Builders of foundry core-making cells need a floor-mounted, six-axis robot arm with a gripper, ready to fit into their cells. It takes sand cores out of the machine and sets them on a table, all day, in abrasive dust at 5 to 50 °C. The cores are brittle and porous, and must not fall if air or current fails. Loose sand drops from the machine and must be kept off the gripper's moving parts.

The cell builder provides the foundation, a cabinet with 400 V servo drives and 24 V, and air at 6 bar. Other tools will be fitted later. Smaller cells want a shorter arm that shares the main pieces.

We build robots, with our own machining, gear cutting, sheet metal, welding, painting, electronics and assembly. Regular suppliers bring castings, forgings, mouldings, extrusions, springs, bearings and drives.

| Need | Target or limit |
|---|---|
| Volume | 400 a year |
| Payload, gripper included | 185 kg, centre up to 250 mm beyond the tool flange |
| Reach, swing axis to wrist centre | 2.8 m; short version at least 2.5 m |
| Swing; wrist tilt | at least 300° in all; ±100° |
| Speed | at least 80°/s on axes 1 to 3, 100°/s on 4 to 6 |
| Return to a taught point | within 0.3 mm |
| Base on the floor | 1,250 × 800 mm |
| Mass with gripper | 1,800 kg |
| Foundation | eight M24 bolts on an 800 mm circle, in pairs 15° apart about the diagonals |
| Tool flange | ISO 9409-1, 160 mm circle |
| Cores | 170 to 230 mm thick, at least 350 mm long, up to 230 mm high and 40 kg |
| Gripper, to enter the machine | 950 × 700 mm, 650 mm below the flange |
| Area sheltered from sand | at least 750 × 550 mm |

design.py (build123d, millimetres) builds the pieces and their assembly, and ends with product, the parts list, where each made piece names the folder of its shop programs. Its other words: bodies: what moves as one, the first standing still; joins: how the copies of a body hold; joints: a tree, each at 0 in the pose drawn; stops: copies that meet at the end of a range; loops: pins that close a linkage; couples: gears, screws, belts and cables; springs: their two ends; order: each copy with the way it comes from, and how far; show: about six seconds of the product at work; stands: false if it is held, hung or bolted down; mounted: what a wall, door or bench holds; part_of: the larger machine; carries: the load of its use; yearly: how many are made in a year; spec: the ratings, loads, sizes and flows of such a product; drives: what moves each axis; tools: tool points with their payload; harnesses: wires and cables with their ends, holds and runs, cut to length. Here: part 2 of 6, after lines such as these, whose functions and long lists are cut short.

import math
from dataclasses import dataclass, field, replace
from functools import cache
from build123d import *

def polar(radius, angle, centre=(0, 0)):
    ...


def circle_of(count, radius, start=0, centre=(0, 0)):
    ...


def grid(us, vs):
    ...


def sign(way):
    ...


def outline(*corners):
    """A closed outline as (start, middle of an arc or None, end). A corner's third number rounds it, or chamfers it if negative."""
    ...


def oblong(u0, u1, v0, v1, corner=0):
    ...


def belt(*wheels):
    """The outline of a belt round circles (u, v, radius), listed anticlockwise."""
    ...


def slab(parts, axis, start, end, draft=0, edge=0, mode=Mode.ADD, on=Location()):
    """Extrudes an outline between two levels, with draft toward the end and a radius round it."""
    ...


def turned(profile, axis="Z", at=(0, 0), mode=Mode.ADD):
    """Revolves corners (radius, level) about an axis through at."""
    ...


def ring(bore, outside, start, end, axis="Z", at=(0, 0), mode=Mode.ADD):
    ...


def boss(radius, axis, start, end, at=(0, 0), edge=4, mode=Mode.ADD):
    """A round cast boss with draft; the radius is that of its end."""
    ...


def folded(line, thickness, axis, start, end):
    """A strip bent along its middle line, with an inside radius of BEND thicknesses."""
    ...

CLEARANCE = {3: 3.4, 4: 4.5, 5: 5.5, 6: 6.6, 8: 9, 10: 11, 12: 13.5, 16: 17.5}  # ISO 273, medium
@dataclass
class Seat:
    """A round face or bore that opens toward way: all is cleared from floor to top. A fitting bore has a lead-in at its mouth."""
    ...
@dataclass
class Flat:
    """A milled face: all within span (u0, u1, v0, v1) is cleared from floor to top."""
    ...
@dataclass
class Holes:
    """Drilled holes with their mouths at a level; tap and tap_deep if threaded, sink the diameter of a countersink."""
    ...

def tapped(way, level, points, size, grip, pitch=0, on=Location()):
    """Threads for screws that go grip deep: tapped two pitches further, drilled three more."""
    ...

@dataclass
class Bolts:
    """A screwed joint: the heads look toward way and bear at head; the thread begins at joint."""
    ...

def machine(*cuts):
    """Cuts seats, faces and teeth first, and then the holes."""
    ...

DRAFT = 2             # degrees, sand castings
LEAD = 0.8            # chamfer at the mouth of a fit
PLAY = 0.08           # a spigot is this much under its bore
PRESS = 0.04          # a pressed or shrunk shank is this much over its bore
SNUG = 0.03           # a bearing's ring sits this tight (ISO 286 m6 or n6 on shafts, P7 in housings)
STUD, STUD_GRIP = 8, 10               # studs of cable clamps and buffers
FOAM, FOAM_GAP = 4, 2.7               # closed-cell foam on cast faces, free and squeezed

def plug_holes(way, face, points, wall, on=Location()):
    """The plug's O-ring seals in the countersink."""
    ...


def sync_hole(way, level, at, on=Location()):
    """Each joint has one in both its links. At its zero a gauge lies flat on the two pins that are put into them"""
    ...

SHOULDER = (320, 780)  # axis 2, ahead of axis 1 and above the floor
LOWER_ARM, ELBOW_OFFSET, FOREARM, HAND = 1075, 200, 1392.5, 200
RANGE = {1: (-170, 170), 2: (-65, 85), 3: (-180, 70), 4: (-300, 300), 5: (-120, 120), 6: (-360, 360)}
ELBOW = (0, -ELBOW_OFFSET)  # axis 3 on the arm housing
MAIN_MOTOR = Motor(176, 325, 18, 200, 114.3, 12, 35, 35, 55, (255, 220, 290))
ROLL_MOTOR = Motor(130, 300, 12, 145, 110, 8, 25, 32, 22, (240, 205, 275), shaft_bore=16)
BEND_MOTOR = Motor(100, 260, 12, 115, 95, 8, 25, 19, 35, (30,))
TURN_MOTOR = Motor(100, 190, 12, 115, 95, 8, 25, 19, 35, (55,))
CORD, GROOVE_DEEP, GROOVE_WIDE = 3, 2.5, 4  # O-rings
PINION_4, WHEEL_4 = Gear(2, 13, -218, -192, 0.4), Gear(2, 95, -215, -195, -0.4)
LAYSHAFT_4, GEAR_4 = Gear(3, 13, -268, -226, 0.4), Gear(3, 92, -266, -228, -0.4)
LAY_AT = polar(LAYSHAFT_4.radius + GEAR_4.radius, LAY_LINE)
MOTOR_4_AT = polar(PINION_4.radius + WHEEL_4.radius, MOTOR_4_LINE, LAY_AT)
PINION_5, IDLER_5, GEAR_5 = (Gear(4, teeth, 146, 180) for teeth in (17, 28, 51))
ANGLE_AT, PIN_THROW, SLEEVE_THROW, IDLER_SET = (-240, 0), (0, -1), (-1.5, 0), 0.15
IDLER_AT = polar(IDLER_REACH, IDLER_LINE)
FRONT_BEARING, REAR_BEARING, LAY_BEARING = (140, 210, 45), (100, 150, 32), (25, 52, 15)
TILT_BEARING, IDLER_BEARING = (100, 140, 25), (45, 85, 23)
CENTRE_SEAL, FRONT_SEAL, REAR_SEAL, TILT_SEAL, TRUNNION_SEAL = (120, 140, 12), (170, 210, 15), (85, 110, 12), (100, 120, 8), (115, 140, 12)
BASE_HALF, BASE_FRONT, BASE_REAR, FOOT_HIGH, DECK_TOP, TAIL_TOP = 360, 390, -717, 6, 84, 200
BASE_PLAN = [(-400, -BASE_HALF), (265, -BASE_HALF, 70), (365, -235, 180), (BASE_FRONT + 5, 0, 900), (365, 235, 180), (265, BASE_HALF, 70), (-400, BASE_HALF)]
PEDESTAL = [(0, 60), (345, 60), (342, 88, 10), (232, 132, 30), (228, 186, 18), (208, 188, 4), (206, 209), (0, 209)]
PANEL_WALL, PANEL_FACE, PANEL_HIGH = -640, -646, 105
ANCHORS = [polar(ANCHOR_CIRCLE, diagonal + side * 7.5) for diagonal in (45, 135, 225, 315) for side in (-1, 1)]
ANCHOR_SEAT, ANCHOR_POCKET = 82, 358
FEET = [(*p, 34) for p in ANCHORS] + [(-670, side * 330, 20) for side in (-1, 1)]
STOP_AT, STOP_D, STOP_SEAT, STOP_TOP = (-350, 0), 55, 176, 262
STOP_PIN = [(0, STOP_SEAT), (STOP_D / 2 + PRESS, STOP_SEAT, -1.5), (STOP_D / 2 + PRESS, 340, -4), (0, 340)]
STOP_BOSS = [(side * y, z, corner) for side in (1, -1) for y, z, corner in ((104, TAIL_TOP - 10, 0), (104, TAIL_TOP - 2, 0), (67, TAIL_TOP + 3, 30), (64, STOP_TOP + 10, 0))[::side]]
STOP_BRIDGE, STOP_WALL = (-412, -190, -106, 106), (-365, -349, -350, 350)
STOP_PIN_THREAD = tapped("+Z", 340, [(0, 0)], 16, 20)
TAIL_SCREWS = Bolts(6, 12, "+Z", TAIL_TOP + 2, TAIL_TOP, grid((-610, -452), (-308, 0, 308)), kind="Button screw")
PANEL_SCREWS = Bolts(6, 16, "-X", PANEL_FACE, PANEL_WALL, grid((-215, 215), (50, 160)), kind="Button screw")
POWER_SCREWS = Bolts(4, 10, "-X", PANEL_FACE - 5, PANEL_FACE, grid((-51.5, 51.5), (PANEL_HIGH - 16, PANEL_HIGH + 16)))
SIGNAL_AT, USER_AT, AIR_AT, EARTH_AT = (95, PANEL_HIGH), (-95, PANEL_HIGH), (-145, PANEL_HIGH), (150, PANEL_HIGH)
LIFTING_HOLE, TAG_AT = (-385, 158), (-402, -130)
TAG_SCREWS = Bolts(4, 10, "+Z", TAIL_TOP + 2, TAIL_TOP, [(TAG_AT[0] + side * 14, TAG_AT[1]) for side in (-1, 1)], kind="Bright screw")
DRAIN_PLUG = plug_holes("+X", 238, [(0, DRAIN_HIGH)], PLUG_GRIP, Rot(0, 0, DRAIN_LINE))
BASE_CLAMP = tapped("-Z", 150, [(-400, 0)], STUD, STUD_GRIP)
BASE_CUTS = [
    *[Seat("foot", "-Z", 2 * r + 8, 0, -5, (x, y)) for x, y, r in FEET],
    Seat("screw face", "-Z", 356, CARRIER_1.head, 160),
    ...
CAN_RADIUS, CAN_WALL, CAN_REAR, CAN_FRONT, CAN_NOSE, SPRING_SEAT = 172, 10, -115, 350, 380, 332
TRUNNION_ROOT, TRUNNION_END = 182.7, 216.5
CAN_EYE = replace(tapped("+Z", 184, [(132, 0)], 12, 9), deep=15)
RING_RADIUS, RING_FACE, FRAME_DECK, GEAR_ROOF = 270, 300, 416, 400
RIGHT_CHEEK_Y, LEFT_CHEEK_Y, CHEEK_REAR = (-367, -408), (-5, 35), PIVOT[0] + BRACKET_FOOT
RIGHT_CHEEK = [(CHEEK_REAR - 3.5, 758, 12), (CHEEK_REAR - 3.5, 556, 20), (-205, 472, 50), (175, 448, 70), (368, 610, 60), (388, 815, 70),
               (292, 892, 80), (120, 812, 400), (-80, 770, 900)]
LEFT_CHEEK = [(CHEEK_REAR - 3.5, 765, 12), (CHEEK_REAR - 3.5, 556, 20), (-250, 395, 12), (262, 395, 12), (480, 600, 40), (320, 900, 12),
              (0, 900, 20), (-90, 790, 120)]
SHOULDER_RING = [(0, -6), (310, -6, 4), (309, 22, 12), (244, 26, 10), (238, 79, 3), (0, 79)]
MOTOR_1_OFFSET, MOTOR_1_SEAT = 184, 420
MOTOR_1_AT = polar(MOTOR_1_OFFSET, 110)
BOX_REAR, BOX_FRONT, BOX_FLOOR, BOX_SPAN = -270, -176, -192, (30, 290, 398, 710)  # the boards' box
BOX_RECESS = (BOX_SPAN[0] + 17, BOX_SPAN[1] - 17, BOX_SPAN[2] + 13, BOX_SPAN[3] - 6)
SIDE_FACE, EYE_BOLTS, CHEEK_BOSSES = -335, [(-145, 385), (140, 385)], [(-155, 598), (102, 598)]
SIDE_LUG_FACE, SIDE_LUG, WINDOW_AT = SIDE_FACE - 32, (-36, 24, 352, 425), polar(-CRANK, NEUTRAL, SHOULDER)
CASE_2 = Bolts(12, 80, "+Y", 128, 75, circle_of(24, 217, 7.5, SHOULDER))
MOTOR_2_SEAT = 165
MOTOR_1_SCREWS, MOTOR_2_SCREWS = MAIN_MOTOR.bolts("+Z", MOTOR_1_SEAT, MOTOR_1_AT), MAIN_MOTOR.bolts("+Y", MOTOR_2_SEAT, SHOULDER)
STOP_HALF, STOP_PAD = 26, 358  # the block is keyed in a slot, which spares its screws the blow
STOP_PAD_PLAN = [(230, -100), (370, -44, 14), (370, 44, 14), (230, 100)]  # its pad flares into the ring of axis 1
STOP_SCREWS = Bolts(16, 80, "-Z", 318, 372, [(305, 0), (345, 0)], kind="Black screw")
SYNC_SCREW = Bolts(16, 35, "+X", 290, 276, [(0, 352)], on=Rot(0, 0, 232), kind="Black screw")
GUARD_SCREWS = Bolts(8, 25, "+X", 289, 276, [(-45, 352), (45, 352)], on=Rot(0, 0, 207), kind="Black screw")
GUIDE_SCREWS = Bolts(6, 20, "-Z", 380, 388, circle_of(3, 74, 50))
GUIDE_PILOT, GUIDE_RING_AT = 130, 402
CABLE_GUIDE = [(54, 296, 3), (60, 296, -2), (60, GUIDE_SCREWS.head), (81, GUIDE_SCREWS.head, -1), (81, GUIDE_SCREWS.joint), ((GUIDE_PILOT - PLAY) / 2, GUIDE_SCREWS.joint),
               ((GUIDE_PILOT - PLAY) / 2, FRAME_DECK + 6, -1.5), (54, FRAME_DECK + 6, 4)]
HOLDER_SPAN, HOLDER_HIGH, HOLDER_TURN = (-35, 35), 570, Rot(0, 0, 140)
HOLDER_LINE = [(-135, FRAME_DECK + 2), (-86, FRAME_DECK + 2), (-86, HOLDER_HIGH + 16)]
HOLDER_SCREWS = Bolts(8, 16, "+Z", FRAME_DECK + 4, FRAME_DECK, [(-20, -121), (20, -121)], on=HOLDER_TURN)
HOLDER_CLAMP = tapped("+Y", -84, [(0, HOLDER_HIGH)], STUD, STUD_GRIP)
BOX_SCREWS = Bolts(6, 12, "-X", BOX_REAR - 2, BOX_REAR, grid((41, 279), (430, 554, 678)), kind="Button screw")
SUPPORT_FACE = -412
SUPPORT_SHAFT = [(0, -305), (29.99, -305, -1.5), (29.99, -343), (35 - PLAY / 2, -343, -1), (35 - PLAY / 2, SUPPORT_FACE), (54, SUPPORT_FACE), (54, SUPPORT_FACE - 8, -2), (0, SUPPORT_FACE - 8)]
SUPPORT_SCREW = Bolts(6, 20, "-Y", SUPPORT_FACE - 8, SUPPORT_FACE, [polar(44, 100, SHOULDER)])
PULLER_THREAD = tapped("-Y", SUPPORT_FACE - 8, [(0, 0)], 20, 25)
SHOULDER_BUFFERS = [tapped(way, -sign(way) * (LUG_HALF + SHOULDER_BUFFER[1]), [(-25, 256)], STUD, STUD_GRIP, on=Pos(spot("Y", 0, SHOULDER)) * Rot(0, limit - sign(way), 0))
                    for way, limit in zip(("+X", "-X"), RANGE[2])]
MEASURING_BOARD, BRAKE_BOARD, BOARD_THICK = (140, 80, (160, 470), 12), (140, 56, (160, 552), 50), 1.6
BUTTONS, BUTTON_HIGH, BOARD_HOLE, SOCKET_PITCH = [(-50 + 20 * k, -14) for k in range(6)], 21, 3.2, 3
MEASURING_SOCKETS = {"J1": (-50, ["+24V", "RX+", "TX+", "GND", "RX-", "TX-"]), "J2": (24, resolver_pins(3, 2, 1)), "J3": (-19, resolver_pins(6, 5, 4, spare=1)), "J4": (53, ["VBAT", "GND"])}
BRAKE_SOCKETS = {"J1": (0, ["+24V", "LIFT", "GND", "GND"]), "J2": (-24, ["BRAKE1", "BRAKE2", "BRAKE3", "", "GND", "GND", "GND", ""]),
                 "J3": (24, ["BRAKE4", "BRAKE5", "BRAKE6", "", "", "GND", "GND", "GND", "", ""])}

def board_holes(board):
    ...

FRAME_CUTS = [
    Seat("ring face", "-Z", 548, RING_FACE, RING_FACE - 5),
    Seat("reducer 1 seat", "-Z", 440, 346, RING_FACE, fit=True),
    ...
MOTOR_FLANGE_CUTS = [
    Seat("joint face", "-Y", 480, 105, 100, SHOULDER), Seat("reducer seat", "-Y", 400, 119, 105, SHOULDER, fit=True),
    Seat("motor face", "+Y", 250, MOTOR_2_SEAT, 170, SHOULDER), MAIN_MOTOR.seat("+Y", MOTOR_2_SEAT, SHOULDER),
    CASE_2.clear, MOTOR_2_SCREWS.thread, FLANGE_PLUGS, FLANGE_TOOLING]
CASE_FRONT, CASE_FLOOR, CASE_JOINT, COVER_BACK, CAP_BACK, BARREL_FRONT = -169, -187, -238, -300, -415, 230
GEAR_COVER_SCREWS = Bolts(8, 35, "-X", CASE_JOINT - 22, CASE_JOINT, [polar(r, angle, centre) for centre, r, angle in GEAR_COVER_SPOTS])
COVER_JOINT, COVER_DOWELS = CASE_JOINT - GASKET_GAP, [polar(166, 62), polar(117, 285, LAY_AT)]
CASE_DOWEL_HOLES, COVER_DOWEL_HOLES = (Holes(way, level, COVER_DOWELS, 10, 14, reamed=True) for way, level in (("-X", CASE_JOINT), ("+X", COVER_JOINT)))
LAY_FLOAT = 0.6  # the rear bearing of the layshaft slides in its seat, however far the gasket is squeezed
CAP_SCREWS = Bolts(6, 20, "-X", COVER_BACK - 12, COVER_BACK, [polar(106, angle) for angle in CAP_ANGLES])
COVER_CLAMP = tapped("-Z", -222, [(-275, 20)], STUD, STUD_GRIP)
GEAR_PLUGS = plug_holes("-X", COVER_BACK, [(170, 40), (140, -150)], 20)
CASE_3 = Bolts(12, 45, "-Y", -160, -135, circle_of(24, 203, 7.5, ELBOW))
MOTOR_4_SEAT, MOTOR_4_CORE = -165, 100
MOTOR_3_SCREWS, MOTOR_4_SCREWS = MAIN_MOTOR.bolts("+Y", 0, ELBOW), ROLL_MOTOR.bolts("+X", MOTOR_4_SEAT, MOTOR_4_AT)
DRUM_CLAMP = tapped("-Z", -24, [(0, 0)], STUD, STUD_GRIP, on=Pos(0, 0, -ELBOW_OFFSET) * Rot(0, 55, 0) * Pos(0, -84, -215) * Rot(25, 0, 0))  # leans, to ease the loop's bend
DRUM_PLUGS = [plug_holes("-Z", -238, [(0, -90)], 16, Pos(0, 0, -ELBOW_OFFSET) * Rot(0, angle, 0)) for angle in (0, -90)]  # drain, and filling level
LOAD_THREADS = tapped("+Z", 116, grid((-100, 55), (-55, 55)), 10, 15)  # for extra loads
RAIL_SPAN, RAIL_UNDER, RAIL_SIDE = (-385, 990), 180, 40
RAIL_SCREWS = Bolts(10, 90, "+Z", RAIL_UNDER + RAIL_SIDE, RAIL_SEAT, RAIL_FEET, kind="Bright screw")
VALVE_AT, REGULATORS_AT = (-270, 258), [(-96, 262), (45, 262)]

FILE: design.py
VALVE_SCREWS = Bolts(5, 60, "-Y", -34, RAIL_SIDE / 2, [(VALVE_AT[0] + side * 48, VALVE_AT[1]) for side in (-1, 1)], kind="Bright screw")
RAIL_CLAMPS = tapped("+Z", RAIL_UNDER + RAIL_SIDE, [(250, 0), (600, 0), (960, 0)], STUD, STUD_GRIP)
RAIL_SIDE_CLAMP = tapped("-Y", -RAIL_SIDE / 2, [(120, RAIL_UNDER + RAIL_SIDE / 2)], STUD, STUD_GRIP)
HOUSING_CUTS = [
    Flat("cover face", "-X", (-175, 340, -220, 192), CASE_JOINT, CASE_JOINT - 5),
    Seat("rear bearing seat", "-X", REAR_BEARING[1] - SNUG, -153, CASE_FLOOR, fit=True),
    Seat("layshaft seat", "-X", LAY_BEARING[1] - SNUG, -172, CASE_FLOOR, LAY_AT, fit=True), Seat("layshaft relief", "-X", 42, -170, -172, LAY_AT),
    Seat("motor 4 bore", "-X", ROLL_MOTOR.spigot, MOTOR_4_SEAT + 5, CASE_FLOOR, MOTOR_4_AT),  # right through, in one set-up with the seats above and the dowels
    Seat("front face", "+X", 310, BARREL_FRONT, BARREL_FRONT + 5),
    Seat("front bearing seat", "+X", FRONT_BEARING[1] - SNUG, 170, BARREL_FRONT, fit=True),
    Seat("motor 4 face", "+X", 174, MOTOR_4_SEAT, -154, MOTOR_4_AT), ROLL_MOTOR.seat("+X", MOTOR_4_SEAT, MOTOR_4_AT),
    Seat("reducer 3 face", "-Y", 446, CASE_3.joint, -165, ELBOW), Seat("reducer 3 seat", "-Y", 370, -103, CASE_3.joint, ELBOW, fit=True),
    Flat("motor 3 face", "+Y", (-125, 125, -ELBOW_OFFSET - 125, -ELBOW_OFFSET + 91), 0, 5), MAIN_MOTOR.seat("+Y", 0, ELBOW),
    CASE_3.thread, MOTOR_3_SCREWS.thread, MOTOR_4_SCREWS.thread, GEAR_COVER_SCREWS.thread, RAIL_SCREWS.thread, LOAD_THREADS, DRUM_CLAMP, *DRUM_PLUGS,
    sync_hole("+X", 236, (-120, -ELBOW_OFFSET)), sync_hole("+Y", 134, (195, 0)),
    CASE_DOWEL_HOLES]
GEAR_COVER_CUTS = [
    Flat("joint face", "+X", (-175, 340, -235, 192), COVER_JOINT, CASE_JOINT + 4),
    Seat("layshaft face", "+X", 84, -272, -267, LAY_AT), Seat("layshaft seat", "+X", LAY_BEARING[1], -287 - LAY_FLOAT, -272, LAY_AT, fit=True),
    Seat("layshaft relief", "+X", 42, -289, -287, LAY_AT), Seat("seal seat", "+X", REAR_SEAL[1], COVER_BACK - 0.5, -286, fit=True),
    GEAR_COVER_SCREWS.clear, CAP_SCREWS.thread, COVER_CLAMP, GEAR_PLUGS, COVER_DOWEL_HOLES]

# ---------------------------------------------------------------- sizes: forearm

TUBE_END, EXTENDER, TUBE_RADIUS, TUBE_BORE, FLANGE_RADIUS, FLANGE_THICK, PILOT = 642.5, 250, 92, 78, 117, 28, 170
NUT_THREAD, NUT_PITCH = 95, 2  # lock nut KM19
# The nut clamps Gear 4 and the rear cone against a ring, which is ground to give the bearings their preload
PRELOAD_RING = [(50.1, -153), (57, -153), (57, -147), (50.1, -147)]
WASHER_SEAT, NUT_FACE, NUT_BACK = -264, -265.75, -282.75
TUBE_JOURNALS = [(34, COVER_BACK), (42.5, COVER_BACK, -1.5), (42.5, -285), (47.5, -285, -1.5), (47.5, -259), (50 + SNUG / 2, -259, -1), (50 + SNUG / 2, -147), (57, -147), (64, -70),
                 (64, 145), (67.5, 169), (70 + SNUG / 2, 169, -1), (70 + SNUG / 2, 215), (85, 215, -1.5), (85, 233), (TUBE_RADIUS, 233)]
NUT_RELIEF = (92, -263, -259)
FLANGE_DOWEL = [(0, 104)]
FLANGE_POINTS = [polar(104, diagonal + 13 * k) for diagonal in (45, 135, 225, 315) for k in (-1.5, -0.5, 0.5, 1.5)]
TUBE_SCREWS = Bolts(12, 50, "-X", TUBE_END - FLANGE_THICK, TUBE_END, FLANGE_POINTS)
EXTENDER_SCREWS = Bolts(12, 50, "-X", TUBE_END + EXTENDER - FLANGE_THICK, TUBE_END + EXTENDER, FLANGE_POINTS)
HATCH_FACE, HATCH_SPAN, CLAMP_PAD_X = -95, (287, 427, -31, 31), 482
HATCH_OPENING, HATCH_RECESS = oblong(310, 404, -22, 22, 14), (303, 411, -29, 29)
HATCH_SCREWS = Bolts(5, 10, "-Y", HATCH_FACE - 2, HATCH_FACE, [(297, 0), (417, 0)], kind="Black button screw")
TUBE_CLAMP_SCREW = Bolts(8, 30, "-Y", HATCH_FACE - 2, -TUBE_BORE + 1, [(CLAMP_PAD_X, 0)], kind="Bright screw")
# Keys to DIN 6885: width, height, start, end, shaft radius, depth in the shaft
TUBE_KEY, LAY_KEY, TAB_SLOT = (20, 8, -256, -193, 50, 5), (8, 7, -213, -191, 15, 4), (10, 0, -292, -258, 50, 6.5)


def front_flange(end):
    """The turned flange and pilot at the front of tube shaft and extender, from behind the screws' face to the bore."""
    return [(TUBE_RADIUS, end - FLANGE_THICK), (FLANGE_RADIUS, end - FLANGE_THICK, -2), (FLANGE_RADIUS, end, -1), ((PILOT - PLAY) / 2, end),
            ((PILOT - PLAY) / 2, end + 5, -LEAD), (TUBE_BORE, end + 5)]


def dowel_hole(way, level):
    return Holes(way, level, FLANGE_DOWEL, 10, 14, reamed=True)


EXTENDER_SOCKET = [(TUBE_BORE, TUBE_END + 6), (PILOT / 2, TUBE_END + 6), (PILOT / 2, TUBE_END, -LEAD), (FLANGE_RADIUS, TUBE_END, -1)]
# Gear blanks, about their own z
GEAR_4_PULLERS = tapped("-Z", GEAR_4.start, circle_of(3, 90, 60), 12, 18)
GEAR_4_WINDOWS = Holes("-Z", GEAR_4.start, [at for k, at in enumerate(circle_of(12, 100, 60)) if k % 4], 40, 40)
WHEEL_4_WINDOWS = Holes("-Z", WHEEL_4.start, circle_of(6, 58, 30), 40, 22)
GEAR_4_BLANK = [(49.99, WASHER_SEAT, -1), (68, WASHER_SEAT), (70, GEAR_4.start), (GEAR_4.tip, GEAR_4.start), (GEAR_4.tip, GEAR_4.end), (59, GEAR_4.end, 2), (59, -185, -1), (49.99, -185, -1)]
WHEEL_4_BLANK = [(15, WHEEL_4.start, -LEAD), (WHEEL_4.tip, WHEEL_4.start), (WHEEL_4.tip, WHEEL_4.end), (25, WHEEL_4.end, 2), (25, -189, -1), (15, -189, -LEAD)]
LAY_JOURNAL, TILT_JOURNAL = (LAY_BEARING[0] + SNUG) / 2, (TILT_BEARING[0] + SNUG) / 2
LAYSHAFT_BLANK = [(0, -287), (LAY_JOURNAL, -287, -LEAD), (LAY_JOURNAL, -272), (15.5, -272), (15.5, LAYSHAFT_4.start), (LAYSHAFT_4.tip, LAYSHAFT_4.start), (LAYSHAFT_4.tip, LAYSHAFT_4.end),
                  (16.7, LAYSHAFT_4.end), (16.7, WHEEL_4.start), (15 + PRESS / 2, WHEEL_4.start), (15 + PRESS / 2, -187, -0.5), (LAY_JOURNAL, -187), (LAY_JOURNAL, -172, -LEAD), (0, -172)]
PINION_4_BLANK = [(0, PINION_4.start), (PINION_4.tip, PINION_4.start), (PINION_4.tip, PINION_4.end), (11, PINION_4.end), (11, -187), (8 + PRESS / 2, -187), (8 + PRESS / 2, -157, -1), (0, -157)]

# ---------------------------------------------------------------- sizes: wrist

WRIST_REAR, FORK_HALF, CHEEK_WEB, CHEEK_FLOOR, GEAR_JOINT, CABLE_JOINT, WRIST_HALF = TUBE_END + EXTENDER - FOREARM, 108, 121, 143, -160, 164, 198
# Rows: x, right, left, half height, corner radius
WRIST_ROWS = [(-475, -112, 112, 112, 108), (-420, -114, 120, 112, 104), (-360, -121, 136, 113, 88), (-290, -134, 148, 115, 62), (-150, -140, 150, 117, 50)]
GEAR_CHEEK, GEAR_CHEEK_ROOM = [(0, 0, 128), (*ANGLE_AT, 124)], [(0, 0, 111), (*ANGLE_AT, 104)]
CABLE_CHEEK, CABLE_CHEEK_ROOM = [(0, 0, 124), (-305, 0, 94)], [(0, 0, 104), (-305, 0, 74)]
THROAT = 121.5  # from axis 5 to the flanks, which lie along the ends of its range
FORK_GAP = [*[((abs(z) * math.cos(math.radians(RANGE[5][1])) - THROAT) / math.sin(math.radians(RANGE[5][1])), z, corner) for z, corner in ((140, 0), (35, 60), (-35, 60), (-140, 0))],
            (200, -140), (200, 140)]
GEAR_LID_SPOTS = [*[((0, 0), 119, angle) for angle in (-80, -28, 28, 80)], *[(ANGLE_AT, 114, angle) for angle in (115, 180, 245)], ((-135, 0), 116, 90), ((-135, 0), 116, 270)]
CABLE_LID_SPOTS = [*[((0, 0), 113, angle) for angle in (-50, 50)], *[((-305, 0), 83, angle) for angle in (130, 230)], ((-160, 0), 98, 90), ((-160, 0), 98, 270)]
GEAR_LID_SCREWS = Bolts(6, 30, "-Y", GEAR_JOINT - 18, GEAR_JOINT, [polar(r, angle, centre) for centre, r, angle in GEAR_LID_SPOTS])
CABLE_LID_SCREWS = Bolts(6, 20, "+Y", CABLE_JOINT + 10, CABLE_JOINT, [polar(r, angle, centre) for centre, r, angle in CABLE_LID_SPOTS])
WRIST_PLUGS = plug_holes("-Y", 3 - WRIST_HALF, [(-255, 62), (-150, -80)], 18)
OIL_WAYS = Holes("-Y", -CHEEK_WEB, [(-260, -88), (-260, 88)], 12, 22)  # angle gear and spur gears share their oil
MOTOR_5_SEAT, MOTOR_6_SEAT, HUB_SEAT = -330, 55, 98
MOTOR_5_SCREWS, MOTOR_6_SCREWS = BEND_MOTOR.bolts("-X", MOTOR_5_SEAT), TURN_MOTOR.bolts("-X", MOTOR_6_SEAT)
ANGLE_SCREWS = Bolts(8, 25, "-Y", -CHEEK_FLOOR - 10, -CHEEK_FLOOR, [polar(66, angle, ANGLE_AT) for angle in (85, 148, 212, 275)])
HUB_POINTS = circle_of(10, 36, 18)
GEAR_5_SCREWS = Bolts(12, 80, "-Y", -162, -HUB_SEAT, HUB_POINTS[1:])
TRUNNION_SCREWS = Bolts(10, 70, "+Y", 152, HUB_SEAT, circle_of(6, 37.5, 30))
CHEEK_CLAMPS = tapped("+Y", 132, [(-315, 18), (-135, 18), (-260, -45)], STUD, STUD_GRIP)  # for the harness and the leads of motors 6 and 5
GEAR_5_BLANK = [(20, HUB_SEAT, -1), (TILT_JOURNAL, HUB_SEAT, -4.2), (TILT_JOURNAL, CHEEK_FLOOR), (57, CHEEK_FLOOR), (57, GEAR_5.start), (GEAR_5.tip, GEAR_5.start),
                (GEAR_5.tip, GEAR_5.end), (82, GEAR_5.end, -1), (82, 162, 3), (20, 162, -1)]
GEAR_5_HOLES = [Holes("+Z", 162, HUB_POINTS[1:], CLEARANCE[12], 65), Holes("-Z", HUB_SEAT, HUB_POINTS[:1], 10, 14, reamed=True)]
IDLER_SEAT, IDLER_FRONT = ((IDLER_5.start + IDLER_5.end + side * IDLER_BEARING[2]) / 2 for side in (-1, 1))  # the bearing's faces
IDLER_BORE, SLEEVE_JOURNAL = (IDLER_BEARING[1] - SNUG) / 2, (IDLER_BEARING[0] + SNUG) / 2
IDLER_BLANK = [(38, IDLER_5.start), (IDLER_5.tip, IDLER_5.start), (IDLER_5.tip, IDLER_5.end), (IDLER_BORE, IDLER_5.end, -LEAD), (IDLER_BORE, IDLER_SEAT), (38, IDLER_SEAT)]
PINION_5_BLANK = [(16, PINION_5.start, -LEAD), (PINION_5.tip, PINION_5.start), (PINION_5.tip, PINION_5.end), (16, PINION_5.end, -LEAD)]
SPLINE, CIRCLIP = (8, 32, 36, 6), (30.3, PINION_5.end + 0.1, PINION_5.end + 1.6)  # ISO 14: count, bore, outside, width; DIN 471
INPUT_SPLINE, SPLINE_FLOAT = (6, 13, 16, 3.5), 0.2  # the motor's coupling floats in the bevel pinion, and passes only torque
IDLER_SHANK, IDLER_JOURNAL, IDLER_HEAD = 32, 35, 185
IDLER_PIN_AT = tuple(map(sum, zip(IDLER_AT, SLEEVE_THROW)))
IDLER_SOCKET = tuple(map(sum, zip(IDLER_PIN_AT, PIN_THROW)))
IDLER_SCREW = Bolts(10, 90, "-Y", -174, -98, [IDLER_SOCKET])  # clamps pin, sleeve, bearing and spacer where they were set
IDLER_PIN = [(0, CHEEK_FLOOR + 1), (IDLER_JOURNAL / 2 - 0.02, CHEEK_FLOOR + 1), (IDLER_JOURNAL / 2 - 0.02, IDLER_5.end), (22, IDLER_5.end), (22, IDLER_HEAD, -1), (0, IDLER_HEAD)]
IDLER_STEM = [(0, 99), (IDLER_SHANK / 2 - 0.01, 99, -1), (IDLER_SHANK / 2 - 0.01, CHEEK_FLOOR + 1), (0, CHEEK_FLOOR + 1)]
IDLER_PIN_CUTS = [Seat("counterbore", "+Z", 18, -IDLER_SCREW.head, IDLER_HEAD, PIN_THROW), Holes("+Z", IDLER_HEAD, [PIN_THROW], CLEARANCE[10], 87),
                  Holes("+Z", IDLER_HEAD, [(-13, 0), (13, 0)], 4, 5)]  # the last two take a pin spanner
IDLER_SLEEVE = [(0, IDLER_SEAT + 0.5), (SLEEVE_JOURNAL, IDLER_SEAT + 0.5, -LEAD), (SLEEVE_JOURNAL, IDLER_FRONT), (30, IDLER_FRONT), (30, IDLER_5.end, -0.5), (0, IDLER_5.end)]
IDLER_SLEEVE_CUTS = [Seat("bore", "+Z", IDLER_JOURNAL, IDLER_SEAT, IDLER_5.end, SLEEVE_THROW, fit=True), Holes("+Z", IDLER_5.end, [(0, -26), (0, 26)], 4, 3.5)]  # for a pin spanner
IDLER_SPACER = [(17.6, CHEEK_FLOOR), (27, CHEEK_FLOOR, -0.3), (27, IDLER_SEAT, -0.3), (17.6, IDLER_SEAT)]
# The bearing on the cable side is packed with grease between two lip seals
TRUNNION_TOP = CHEEK_FLOOR + 2 + TRUNNION_SEAL[2]
TRUNNION = [(25, HUB_SEAT, -1), (TILT_JOURNAL, HUB_SEAT, -4.2), (TILT_JOURNAL, CHEEK_FLOOR), (TRUNNION_SEAL[0] / 2, CHEEK_FLOOR), (TRUNNION_SEAL[0] / 2, TRUNNION_TOP + 1, -1),
            (47, TRUNNION_TOP + 1, -1), (47, TRUNNION_SCREWS.head), (25, TRUNNION_SCREWS.head, 3)]
# The tilt housing meets a buffer in the throat of the fork one degree past each end of the range
WRIST_BUFFERS = [tapped(way, -sign(way) * THROAT, [(141, 0)], STUD, STUD_GRIP, on=Rot(0, limit, 0)) for way, limit in zip(("-Z", "+Z"), RANGE[5])]
WRIST_CUTS = [
    Seat("rear face", "-X", 244, WRIST_REAR, WRIST_REAR - 5), Seat("pilot", "-X", PILOT, WRIST_REAR + 6, WRIST_REAR, fit=True),
    Seat("motor 5 face", "-X", 134, MOTOR_5_SEAT, MOTOR_5_SEAT - 5), BEND_MOTOR.seat("-X", MOTOR_5_SEAT),
    Flat("gear lid face", "-Y", (-375, 140, -140, 140), GEAR_JOINT, GEAR_JOINT - 5),
    Seat("angle gear face", "-Y", 164, -CHEEK_FLOOR, -CHEEK_FLOOR - 5, ANGLE_AT), Seat("angle gear seat", "-Y", 104, -98, -CHEEK_FLOOR, ANGLE_AT, fit=True),
    Seat("idler face", "-Y", 64, -CHEEK_FLOOR, -CHEEK_FLOOR - 5, IDLER_SOCKET), Seat("idler pin seat", "-Y", IDLER_SHANK, IDLER_SCREW.joint, -CHEEK_FLOOR, IDLER_SOCKET, fit=True),
    Flat("cable lid face", "+Y", (-410, 140, -140, 140), CABLE_JOINT, CABLE_JOINT + 5),
    *[seat for way, top in (("-Y", -CHEEK_FLOOR), ("+Y", TRUNNION_TOP)) for seat in (Seat("bearing seat", way, TILT_BEARING[1] - SNUG, sign(way) * 118, top, fit=True),
                                                                                     Seat("seal seat", way, TILT_SEAL[1], sign(way) * (FORK_HALF - 1), sign(way) * 118, fit=True))],
    tapped("-X", WRIST_REAR, FLANGE_POINTS, 12, 22), dowel_hole("-X", WRIST_REAR), MOTOR_5_SCREWS.thread, ANGLE_SCREWS.thread, IDLER_SCREW.thread,
    GEAR_LID_SCREWS.thread, CABLE_LID_SCREWS.thread, CHEEK_CLAMPS, OIL_WAYS, *WRIST_BUFFERS, sync_hole("+Z", 124, (0, 140))]
TILT_BACK, TILT_RADIUS, CUP_SPIGOT = -68, 84, 144
TILT_BODY = [(0, TILT_BACK - 4), (TILT_RADIUS, TILT_BACK - 4), (TILT_RADIUS, -20, 60), (104, 35, 50), (104, 144), (0, 144)]
# A cup with an O-ring on its spigot shuts motor 6 into the tilt housing
CUP_SCREWS = Bolts(5, 16, "-X", TILT_BACK - 7, TILT_BACK, circle_of(4, 78, 45))
CUP_LIP, CUP_RING_AT = TILT_BACK + 9, TILT_BACK + 4.5
CUP_GROOVE = (CUP_SPIGOT - 2 * GROOVE_DEEP, CUP_RING_AT - GROOVE_WIDE / 2, CUP_RING_AT + GROOVE_WIDE / 2)
CUP_SHELL = [(60.5, -137.5, 2), (0, -137.5), (0, -142), (64.5, -142, 6), (66, CUP_SCREWS.head, 3), (TILT_RADIUS - 0.2, CUP_SCREWS.head, 1)]
CUP_RIM = [(TILT_RADIUS + 1, TILT_BACK), ((CUP_SPIGOT - PLAY) / 2, TILT_BACK), ((CUP_SPIGOT - PLAY) / 2, CUP_LIP, -LEAD), (50, CUP_LIP)]
CASE_6 = Bolts(8, 35, "+X", 160, 140, circle_of(16, 92, 11.25))
PLAIN_CASE_6 = replace(CASE_6, points=CASE_6.points[1:-1])
HOSE_ARM_SCREWS = Bolts(8, 40, "+X", CASE_6.head + 5, CASE_6.joint, CASE_6.points[::15], kind="Black screw")
# The gripper's conduit lies along the cable lid and crosses axis 5 in line with it. The hose arm takes its end, and holds the swivel by a pin
CONDUIT_Y, SWIVEL_PIN = 224, 124
LID_CLAMP = tapped("+Y", WRIST_HALF, [(-275, 0)], STUD, STUD_GRIP)
CONDUIT_GLAND = tapped("-X", CASE_6.head, [(CONDUIT_Y, 0)], 25, 5, 1.5)
TILT_PLUGS = [plug_holes(way, sign(way) * 104, [(92, 0)], 36) for way in ("+Z", "-Z")]
TILT_GLAND = tapped("+Y", 80, [(0, 0)], 25, 12, 1.5)  # grips the leads of motor 6, between two shut rooms
TILT_CUTS = [
    Seat("reducer 6 face", "+X", 216, CASE_6.joint, 145), Seat("reducer 6 seat", "+X", 160, 103, CASE_6.joint, fit=True),
    Seat("motor 6 face", "-X", 134, MOTOR_6_SEAT, MOTOR_6_SEAT - 5), TURN_MOTOR.seat("-X", MOTOR_6_SEAT),
    Seat("cover face", "-X", 2 * TILT_RADIUS + 8, TILT_BACK, TILT_BACK - 5), Seat("cover seat", "-X", CUP_SPIGOT, CUP_LIP + 1, TILT_BACK, fit=True), CUP_SCREWS.thread,
    *[Seat("hub seat", way, TILT_BEARING[0] + PLAY, sign(way) * HUB_SEAT, sign(way) * 105.5, fit=True) for way in ("-Y", "+Y")],
    Seat("gland seat", "+Y", 44, TILT_GLAND.level, HUB_SEAT), TILT_GLAND, sync_hole("+Z", 92, (0, 0)), sync_hole("+Z", 104, (116, 0)),
    CASE_6.thread, MOTOR_6_SCREWS.thread, replace(GEAR_5_SCREWS.thread, deep=22.5), TRUNNION_SCREWS.thread, Holes("-Y", -HUB_SEAT, HUB_POINTS[:1], 10, 14, reamed=True), *TILT_PLUGS]
# Tool flange to ISO 9409-1-160-11-M12: recess 100 H7, dowel hole 12 H7
TOOL_DISC = [(20, 170, -LEAD), (65, 170, -1), (65, 177, 2), (100, 177, -2), (100, HAND, -1), (50, HAND, -LEAD), (50, 192), (46, 192), (46, 181), (20, 181)]
TOOL_CIRCLE = 80
DISC_SCREWS = Bolts(10, 30, "+X", 181, 170, circle_of(10, 35))
TOOL_HOLES = [DISC_SCREWS.clear, tapped("+X", HAND, circle_of(12, TOOL_CIRCLE, 90)[1:], 12, 24), Holes("+X", HAND, [(0, TOOL_CIRCLE)], 12, 15, reamed=True),
              sync_hole("+Z", 100, (188, 0))]

# ---------------------------------------------------------------- sizes: gripper

BOX_LONG, BOX_WIDE, BOX_TOP, BOX_BOTTOM, SKIRT = 830, 620, -20, -285, 2  # the skirts end 5 below the piston rod
ROOF_UNDER, BEAM_TOP, BEAM_UNDER = BOX_TOP - 12, -205, -225
ADAPTER_RADIUS = 91
ADAPTER = [(30, BOX_TOP, -1), (ADAPTER_RADIUS, BOX_TOP, -1), (ADAPTER_RADIUS, 0, -1), (49.98, 0), (49.98, 6, -LEAD), (30, 6, -1)]  # spigot 100 h8, ISO 9409-1
TOOL_SCREWS = Bolts(12, 50, "-Z", ROOF_UNDER, 0, circle_of(6, TOOL_CIRCLE, 30))
TOOL_DOWEL = Holes("+Z", 0, [(TOOL_CIRCLE, 0)], 12, 21, reamed=True)
LONG_SKIRT_SCREWS = Bolts(6, 12, "+Z", BOX_TOP + SKIRT, BOX_TOP, grid((-360, -180, 0, 180, 360), (22 - BOX_WIDE / 2, BOX_WIDE / 2 - 22)), kind="Button screw")
STAY, STAY_SPAN, CORNER_SPAN = 20, (-110, ROOF_UNDER), (BOX_BOTTOM + 2, BOX_BOTTOM + 42)  # square bars behind the skirts' screws
STAY_X, STAY_Y, CORNER_Y = BOX_LONG / 2 - SKIRT - STAY / 2, 90, BOX_WIDE / 2 - SKIRT - STAY / 2
STAY_LEVELS, CORNER_LEVELS = (-60, -94), (-255, -271)


def end_screws(points):
    return [Bolts(6, 12, way, sign(way) * BOX_LONG / 2, sign(way) * (BOX_LONG / 2 - SKIRT), points, kind="Button screw") for way in ("-X", "+X")]


END_SKIRT_SCREWS = end_screws(grid((-240, -STAY_Y, STAY_Y, 240), (BOX_TOP - 6,)))
STAY_SCREWS = end_screws(grid((-STAY_Y, STAY_Y), STAY_LEVELS) + grid((-CORNER_Y, CORNER_Y), CORNER_LEVELS[:1]))
CORNER_SCREWS = [Bolts(6, 12, way, sign(way) * BOX_WIDE / 2, sign(way) * (BOX_WIDE / 2 - SKIRT), grid((-STAY_X, STAY_X), CORNER_LEVELS[1:]), kind="Button screw") for way in ("-Y", "+Y")]
LONG_SKIRT_LINE = [(34 - BOX_WIDE / 2, BOX_TOP + SKIRT / 2), ((SKIRT - BOX_WIDE) / 2, BOX_TOP + SKIRT / 2), ((SKIRT - BOX_WIDE) / 2, BOX_BOTTOM)]
POSTS = grid((-340, -150), (-98, 98))
POST = [(0, BEAM_TOP), (20, BEAM_TOP, -1), (20, ROOF_UNDER, -1), (0, ROOF_UNDER)]
POST_TOP_SCREWS = Bolts(10, 30, "+Z", BOX_TOP, ROOF_UNDER, POSTS, kind="Bright screw")
POST_FOOT_SCREWS = Bolts(10, 30, "-Z", BEAM_UNDER + 10, BEAM_TOP, POSTS, kind="Bright screw")
# The jaw draws the core against two fingers, midway between them, and its toe goes under the core. Pad and fingers reach down almost to the toe, for low cores
FINGERS = [(-125, -150), (-125, 150)]
FINGER_HOLDER = [(0, -300), (34, -300, -3), (34, BEAM_UNDER, -1), (0, BEAM_UNDER)]
FINGER = [(0, -558), (6, -558), (9, -543), (9, -312), (10 + PRESS / 2, -302), (10 + PRESS / 2, -268, -1), (0, -268)]
FINGER_SCREWS = Bolts(10, 40, "+Z", BEAM_TOP, BEAM_UNDER, FINGERS, kind="Black screw")
# Two ball rails of size 20, good for 200 N m each, take the jaw's 270 N m off the cylinder
GUIDE_YS, GUIDE_SPAN, CARRIAGE_X, CARRIAGE_FACE = (-62, 62), (-405, -185), -364, BEAM_UNDER - 30
GUIDE_RAIL_SCREWS = Bolts(5, 20, "-Z", BEAM_UNDER - 9, BEAM_UNDER, grid(range(GUIDE_SPAN[0] + 20, GUIDE_SPAN[1], 60), GUIDE_YS), kind="Black screw")
CARRIAGE_SCREWS = Bolts(5, 35, "-Z", CARRIAGE_FACE - 30, CARRIAGE_FACE, [(CARRIAGE_X + u, y + v) for y in GUIDE_YS for u, v in grid((-18, 18), (-16, 16))], kind="Black screw")
CYLINDER_Z, CYLINDER_HALF, CYLINDER_SPAN, ROD_FACE, JAW_FACE, JAW_TRAVEL = CARRIAGE_FACE - 15, 33, (-272, -112), -380, -405, 100
CYLINDER_SCREWS = Bolts(8, 35, "+Z", BEAM_TOP, BEAM_UNDER, grid((-257, -127), (-22, 22)), kind="Black screw")
ROD_SCREW = Bolts(10, 55, "-X", JAW_FACE - 15, ROD_FACE, [(0, CYLINDER_Z)], kind="Bright screw")
JAW_SCREWS = Bolts(10, 30, "-X", ROD_SCREW.head, JAW_FACE, grid(GUIDE_YS, (CYLINDER_Z,)), kind="Bright screw")
JAW_HOLDER = outline((JAW_FACE, -86, 4), (-335, -86, 4), (-335, -37, 4), (ROD_FACE, -37, 12), (ROD_FACE, 37, 12), (-335, 37, 4), (-335, 86, 4), (JAW_FACE, 86, 4))
JAW_FOOT, JAW_HALF = -562, 32
JAW_PLAN = [(side * y, z, corner) for side in (1, -1) for y, z, corner in ((JAW_HALF, JAW_FOOT, 2), (JAW_HALF, -300, 20), (80, -288, 6), (80, -245, 6))[::side]]
PAD_SPAN = (-30, 30, -558, -315)
JAW_NOTCH = (-86, 86, BOX_BOTTOM - 10, -242)  # in the skirt over the open jaw
TOE_SCREWS = Bolts(6, 20, "-Z", JAW_FOOT - 8, JAW_FOOT, grid((JAW_FACE - 7.5,), (-18, 18)), kind="Black screw")
CHECK_SCREWS = Bolts(4, 30, "+Y", CYLINDER_HALF + 24, CYLINDER_HALF, grid((-170, -130), (-240,)), kind="Black screw")
SENSOR_SCREWS = Bolts(4, 20, "-Y", -CYLINDER_HALF - 14, -CYLINDER_HALF, grid((-220, -150), (-296,)), kind="Black screw")
# Air and signal cross axis 6 in a swivel round the flange, so that no hose lies on the roof. Its rotor has its ports under the roof
SWIVEL_TRACK, SWIVEL_RADIUS, SWIVEL_TOP, SWIVEL_FACE = 106, 116, 22, 134
SWIVEL_INLETS = {"open": (10, -20), "close": (10, 20), "sensor": (10, 0)}
SWIVEL_OUTLETS = {name: polar(99, angle) for name, angle in (("open", 66), ("close", 54), ("sensor", -60))}
SWIVEL_SCREWS = Bolts(5, 20, "-Z", ROOF_UNDER, BOX_TOP, circle_of(4, 99, 15), kind="Black screw")


# ---------------------------------------------------------------- base

def cast(skin, rooms, cuts):
    """A casting: its outer body less its cored rooms, machined."""
    with BuildPart() as part:
        add(skin)
        for room in rooms:
            add(room, mode=Mode.SUBTRACT)
        machine(*cuts)
    return part.part


def lathed(profile, axis="Z", *cuts):
    with BuildPart() as part:
        turned(profile, axis)
        machine(*cuts)
    return part.part


def plate(parts, axis, start, end, *cuts):
    with BuildPart() as part:
        slab(parts, axis, start, end)
        machine(*cuts)
    return part.part


def saddle(wall=0):
    """The deck rises from its edges to the pedestal, but for a pocket at each pair of anchors."""
    with BuildPart() as roof:
        slab(oblong(-480, 348, -348, 348, 150), "Z", DECK_TOP - 1 - wall, 131 - wall, 68)
        slab(outline(*circle_of(4, (ANCHOR_POCKET - wall) * math.sqrt(2))), "Z", 60, 140, 2 * DRAFT, mode=Mode.INTERSECT)
        slab(oblong(-360, BASE_FRONT, -BASE_HALF, BASE_HALF), "Z", 60, 140, mode=Mode.INTERSECT)
    return roof.part


@cache
def base_skin():
    with BuildPart() as stop_boss:
        slab(oblong(-404, -296, -110, 110, 26), "Z", TAIL_TOP - 8, STOP_TOP + 4, DRAFT, 10)
        slab(outline(*STOP_BOSS), "X", -410, -290, mode=Mode.INTERSECT)
    with BuildPart() as skin:
        slab(outline(*BASE_PLAN), "Z", FOOT_HIGH, DECK_TOP, DRAFT, 10)
        turned(PEDESTAL)
        add(saddle())
        boss(10, "Z", 100, 120, (-10, -280))  # datum for the first set-up
        slab(oblong(200, DRAIN_PLUG.level + 2, -22, 22, 8), "Z", 110, 198, DRAFT, 4, on=DRAIN_PLUG.on)
        side = BASE_HALF + 1
        slab(outline((BASE_REAR, -side, 16), (-346, -side, 24), (-346, -190, 40), (-170, -110, 20), (-170, 110, 20), (-346, 190, 40), (-346, side, 24), (BASE_REAR, side, 16)),
             "Z", FOOT_HIGH, TAIL_TOP, DRAFT, 8)
        for y in (-328, 328):
            slab(oblong(LIFTING_HOLE[0] - 36, LIFTING_HOLE[0] + 30, y - 25, y + 25, 18), "Z", TAIL_TOP - 10, TAIL_TOP + 10, DRAFT, 14)
        add(stop_boss.part)
        boss(21, "Z", STOP_TOP + 5, STOP_SEAT - 3, STOP_AT, 2, mode=Mode.SUBTRACT)
        for x, y, radius in FEET:
            boss(radius, "Z", FOOT_HIGH + 1, -4, (x, y), 1)
    return skin.part


@cache
def base_rooms():
    with BuildPart() as skirt:
        slab(outline(*[(0.955 * x, 0.955 * y, *corner) for x, y, *corner in BASE_PLAN]), "Z", -30, DECK_TOP - 14)
        turned([(0, 60), (332, 60), (330, 77, 8), (216, 122), (0, 122)])
        add(saddle(14))
        slab(outline((-400, -170), (-340, -166), (-240, -120), (-240, 120), (-340, 166), (-400, 170)), "Z", 60, 184)
        ring(0, 436, -30, 180, mode=Mode.SUBTRACT)
        for at in ANCHORS:
            turned([(0, -30), (38, -30), (38, 12), (26, 24), (26, 120), (0, 120)], at=at, mode=Mode.SUBTRACT)
    with BuildPart() as inside:
        turned([(0, -30), (202, -30), (200, 161, 14), (136, 161), (136, 230), (0, 230)])
        add(skirt.part)
        slab(oblong(-630, -357, -351, 351, 30), "Z", -30, 187, DRAFT, 10)
        for side in (-1, 1):
            slab(oblong(-700, -610, side * 328 - 15, side * 328 + 15, 10), "Z", 22, 180)
            slab(outline((-362, -5), (-272, -5), (-290, 15, 8), (-344, 15, 8)), "Y", side * 338, side * 370)
        for span in (STOP_BRIDGE, STOP_WALL):
            slab(oblong(*span, 8), "Z", TAIL_TOP, 50, mode=Mode.SUBTRACT)
        slab(oblong(-440, -120, -88, 88, 25), "Z", -30, 158, edge=20)
        slab(oblong(-598, -464, -296, 296, 20), "Z", 170, 230)
        boss(18, "Z", 190, BASE_CLAMP.level, BASE_CLAMP.points[0], mode=Mode.SUBTRACT)
        slab(oblong(-780, PANEL_WALL, -300, 300, 20), "Z", -30, 230)
        slab(oblong(-195, 195, 55, 155, 15), "X", PANEL_WALL - 5, -610)
    return [inside.part]

def make_base():
    return cast(base_skin(), base_rooms(), BASE_CUTS)


def make_tail_cover():
    return plate(oblong(-622, -440, -320, 320, 6), "Z", TAIL_TOP, TAIL_SCREWS.head, TAIL_SCREWS.clear)


def make_tag_plate():
    return plate(oblong(TAG_AT[0] - 22, TAG_AT[0] + 22, TAG_AT[1] - 35, TAG_AT[1] + 35, 3), "Z", TAIL_TOP, TAG_SCREWS.head, TAG_SCREWS.clear)


EARTH_SCREW = Bolts(6, 8, "+X", PANEL_WALL, PANEL_WALL, [EARTH_AT], kind="Bright screw")
PANEL_THREADS = [replace(POWER_SCREWS.thread, deep=11, tap_deep=8), EARTH_SCREW.thread]


def make_connector_plate():
    with BuildPart() as part:
        slab(oblong(-230, 230, 38, 172, 6), "X", PANEL_SCREWS.head, PANEL_WALL)
        slab(oblong(-41, 41, PANEL_HIGH - 18, PANEL_HIGH + 18, 3), "X", PANEL_SCREWS.head, PANEL_WALL, mode=Mode.SUBTRACT)
        machine(PANEL_SCREWS.clear, Holes("-X", PANEL_SCREWS.head, [SIGNAL_AT, USER_AT, AIR_AT], 20.4, 7), *PANEL_THREADS)
    return part.part


def make_stop_pin():
    return lathed(STOP_PIN, "Z", STOP_PIN_THREAD)


# ---------------------------------------------------------------- frame

def abutments(mode):
    for seat in SHOULDER_BUFFERS:
        back = -sign(seat.way)
        slab(outline((seat.level, 10), (seat.level, -56, 1), (seat.level + back * 26, -56, 10), (seat.level + back * 60, 10)), "Z", 225, 288, mode=mode, on=seat.on)


@cache
def frame_skin():
    with BuildPart() as skin:
        turned([(0, RING_FACE - 4), (RING_RADIUS, RING_FACE - 4), (RING_RADIUS, FRAME_DECK, 10), (0, FRAME_DECK)])
        # Right side: the beam that carries the thin cheek, with its lifting bosses and calibration lugs
        slab(outline((-150, 345), (SIDE_FACE, 350, 16), (SIDE_FACE, 440, 30), (-385, 478), (-385, 530), (-366, 530), (-300, FRAME_DECK, 40), (-150, FRAME_DECK)), "X", -185, 178)
        slab(oblong(-40, 40, 300, 394, 8), "X", 272, 400, on=SYNC_SCREW.on, mode=Mode.SUBTRACT)
        slab(outline(*RIGHT_CHEEK), "Y", *RIGHT_CHEEK_Y, DRAFT, 9)
        boss(62, "Y", -352, SUPPORT_FACE - 4, SHOULDER, 3)
        slab(belt((*WINDOW_AT, 58), (122, 690, 20)), "Y", -380, SUPPORT_FACE, DRAFT, 3)
        boss(55, "Y", SUPPORT_FACE, SIDE_LUG_FACE + 1, (sum(SIDE_LUG[:2]) / 2, SIDE_LUG[3]), mode=Mode.SUBTRACT)
        for at in CHEEK_BOSSES:
            boss(19, "Y", -400, RIGHT_CHEEK_Y[1] - 4, at, 3)
        for at in EYE_BOLTS:
            boss(28, "Y", -300, SIDE_FACE - 10, at)
        slab(oblong(*SIDE_LUG, 10), "Y", -300, SIDE_LUG_FACE, DRAFT, 5)
        slab(oblong(-62, 22, 268, 360, 8), "Y", -282, -312, DRAFT, 4)
        # Front tongue with the pad of the stop block, and the pads at the rear
        slab(outline((100, -300), (200, -300, 40), (300, -130, 60), (376, -56, 20), (376, 54, 20), (100, 54)), "Z", 390, FRAME_DECK, edge=8)
        slab(outline(*STOP_PAD_PLAN), "Z", 392, STOP_PAD)
        slab(oblong(-38, 38, 312, 392, 8), "X", 240, SYNC_SCREW.joint, on=SYNC_SCREW.on)
        slab(oblong(-68, 68, 312, 392, 8), "X", 240, GUARD_SCREWS.joint, on=GUARD_SCREWS.on)
        # Left side: cheek, ring of axis 2, pad of motor 1, box for the boards
        slab(outline(*LEFT_CHEEK), "Y", *LEFT_CHEEK_Y, edge=8)
        turned(SHOULDER_RING, "Y", SHOULDER)
        abutments(Mode.ADD)
        slab(oblong(MOTOR_1_AT[0] - 89, MOTOR_1_AT[0] + 89, MOTOR_1_AT[1] - 89, MOTOR_1_AT[1] + 89, 20), "Z", 380, MOTOR_1_SEAT + 4)
        slab(oblong(*BOX_SPAN, 16), "X", BOX_REAR, BOX_FRONT, edge=8)
        slab(outline((20, 400), (165, 400), (165, 425, 10), (70, 560), (20, 560)), "X", 170, 194)  # gusset
    return skin.part


@cache
def frame_rooms():
    with BuildPart() as gears:
        turned([(0, 270), (215, 270), (215, 344), (254, 344, 8), (254, GEAR_ROOF, 8), (85, GEAR_ROOF, 4), (83, GUIDE_SCREWS.joint - 4), (61, GUIDE_SCREWS.joint - 4),
                (61, 440), (0, 440)])
        for place in MOTOR_1_SCREWS.thread.places + HOLDER_SCREWS.thread.places:
            boss(14, "Z", GEAR_ROOF + 1, 385, tuple(place.position)[:2], mode=Mode.SUBTRACT)
        slab(oblong(-20, 20, 335, 374, 8), "X", 260, 234, on=SYNC_SCREW.on, mode=Mode.SUBTRACT)
        ring(0, 68, 350, 440, at=MOTOR_1_AT)
    with BuildPart() as shoulder:
        turned([(0, -30), (297, -30), (295, 8, 5), (228, 8, 3), (226, 23, 8), (195, 23), (195, 100), (0, 100)], "Y", SHOULDER)
        abutments(Mode.SUBTRACT)
    with BuildPart() as arch:
        slab(outline((-100, FRAME_DECK), (110, FRAME_DECK), (110, 540, 30), (30, 690, 40), (-100, 690, 30)), "Y", -20, 50)
    with BuildPart() as box:
        for inner, outer, start in ((25, 25, BOX_REAR - 30), (8, 10, BOX_REAR + 21)):  # its side walls are thick only at the rim, for the cover's screws
            slab(oblong(BOX_SPAN[0] + inner, BOX_SPAN[1] - outer, BOX_SPAN[2] + 22, BOX_SPAN[3] - 14, 10), "X", start, BOX_FLOOR, edge=5)
        slab(oblong(*BOX_RECESS, 16), "X", BOX_REAR - 30, BOX_REAR + FOAM_GAP)
    with BuildPart() as pocket:  # inside the right cheek; it leaves a broad strut under the support shaft
        slab(outline((-232, 735, 25), (-232, 542, 25), (105, 542, 60), (220, 680, 25), (105, 680, 40), (80, 778, 20)), "Y", -360, -394, edge=8)
        for at in CHEEK_BOSSES:
            boss(14, "Y", -396, -375, at, mode=Mode.SUBTRACT)
    with BuildPart() as left_pocket:
        slab(outline((-232, 740, 25), (-232, 432, 25), (-118, 432, 25), (-118, 708, 25), (0, 708, 16), (-10, 850, 12), (-80, 768, 60)), "Y", -12, 21, edge=8)
    with BuildPart() as window:
        boss(39, "Y", -420, -360, WINDOW_AT, 1)
    return [gears.part, shoulder.part, arch.part, box.part, pocket.part, left_pocket.part, window.part]


def make_frame():
    return cast(frame_skin(), frame_rooms(), FRAME_CUTS)


@cache
def motor_flange_skin():
    with BuildPart() as skin:
        turned([(36, 143), (80, 143, 4), (86, 130), (116, 130), (126, 143, 4), (190, 143, 6), (196, 101), (236, 101), (235, CASE_2.head, 4), (204, CASE_2.head, 3), (200, 156, 12), (124, 156, 6), (120, MOTOR_2_SEAT + 4), (38, MOTOR_2_SEAT + 4)], "Y", SHOULDER)
    return skin.part


def make_motor_flange():
    return cast(motor_flange_skin(), [], MOTOR_FLANGE_CUTS)


STOP_BLOCK = oblong(286, 366, -STOP_HALF, STOP_HALF, 6)
SYNC_BLOCK, SYNC_TOP = oblong(-33, 33, 322, 382, 5), 304
SCALE_GUARD, GUARD_TOP = oblong(-66, 66, 314, 388, 5), 300
SYNC_CUTS = [Seat("counterbore", "+X", 28, SYNC_SCREW.head, SYNC_TOP, SYNC_SCREW.points[0]), SYNC_SCREW.clear]
GUARD_CUTS = [*[Seat("counterbore", "+X", 15, GUARD_SCREWS.head, GUARD_TOP, p) for p in GUARD_SCREWS.points], GUARD_SCREWS.clear]


def make_stop_block():
    return plate(STOP_BLOCK, "Z", STOP_SCREWS.head, STOP_SCREWS.joint, STOP_SCREWS.clear)


def make_sync_block():
    return plate(SYNC_BLOCK, "X", SYNC_SCREW.joint, SYNC_TOP, *SYNC_CUTS)


def make_scale_guard():
    return plate(SCALE_GUARD, "X", GUARD_SCREWS.joint, GUARD_TOP, *GUARD_CUTS)


GUIDE_GROOVE = (GUIDE_PILOT - 2 * GROOVE_DEEP, GUIDE_RING_AT - GROOVE_WIDE / 2, GUIDE_RING_AT + GROOVE_WIDE / 2)


def make_cable_guide():
    with BuildPart() as part:
        turned(CABLE_GUIDE)
        ring(GUIDE_GROOVE[0], GUIDE_PILOT, *GUIDE_GROOVE[1:], mode=Mode.SUBTRACT)
        machine(GUIDE_SCREWS.clear)
    return part.part


def make_harness_holder():
    with BuildPart() as part:
        folded(HOLDER_LINE, 4, "X", *HOLDER_SPAN)
        machine(HOLDER_SCREWS.clear, HOLDER_CLAMP)
    return part.part


SUPPORT_LOCK = Holes("-Y", SUPPORT_SCREW.head, [(x - SHOULDER[0], z - SHOULDER[1]) for x, z in SUPPORT_SCREW.points], CLEARANCE[6], 9)


def make_support_shaft():
    return lathed(SUPPORT_SHAFT, "Y", PULLER_THREAD, SUPPORT_LOCK)


def make_box_cover():
    buttons = Holes("-X", BOX_SCREWS.head, [(BRAKE_BOARD[2][0] - u, BRAKE_BOARD[2][1] + v) for u, v in BUTTONS], 14, 3)
    return plate(oblong(BOX_SPAN[0] + 5.5, *BOX_SPAN[1:], 16), "X", BOX_SCREWS.head, BOX_REAR, BOX_SCREWS.clear, buttons)


def make_box_gasket():
    """One unbroken sheet, through which the buttons are pressed."""
    y0, y1, z0, z1 = BOX_RECESS
    return plate(oblong(y0 + 1, y1 - 1, z0 + 1, z1 - 1, 15), "X", BOX_REAR, BOX_REAR + FOAM)


def bare_board(board, sockets):
    """With the holes for the sockets' pegs: one under a small socket, two under a long one."""
    pegs = [(x + side * (SOCKET_PITCH * (len(nets) - 2) / 4 - 2.15), board[1] / 2 - 4.6) for x, nets in sockets.values() for side in ((-1, 1) if len(nets) > 6 else (0,))]
    return plate(oblong(-board[0] / 2, board[0] / 2, -board[1] / 2, board[1] / 2), "Z", 0, BOARD_THICK,
                 Holes("+Z", BOARD_THICK, board_holes(board), BOARD_HOLE, 2), Holes("+Z", BOARD_THICK, pegs, 3, 2))


def make_measuring_board():
    return bare_board(MEASURING_BOARD, MEASURING_SOCKETS)


def make_brake_board():
    return bare_board(BRAKE_BOARD, BRAKE_SOCKETS)


# ---------------------------------------------------------------- balancer

@cache
def can_skin():
    with BuildPart() as skin:
        turned([(0, CAN_REAR - 4), (CAN_RADIUS, CAN_REAR - 4), (CAN_RADIUS, CAN_FRONT - 2, 32), (132, CAN_FRONT, 3), (128, 364, 8), (106, 366, 5), (103, CAN_NOSE + 4), (0, CAN_NOSE + 4)], "X")
        slab(LID_PLAN, "X", CAN_REAR - 4, -72, edge=10)
        boss(22, "Z", 160, CAN_EYE.level, CAN_EYE.points[0])
        for side in (-1, 1):
            slab(belt((0, 0, 46), (-72, 0, 36)), "Y", side * 150, side * (TRUNNION_ROOT - 3), DRAFT, 4)
            boss(33, "Y", side * 160, side * (TRUNNION_END + 3), edge=2)
    return skin.part
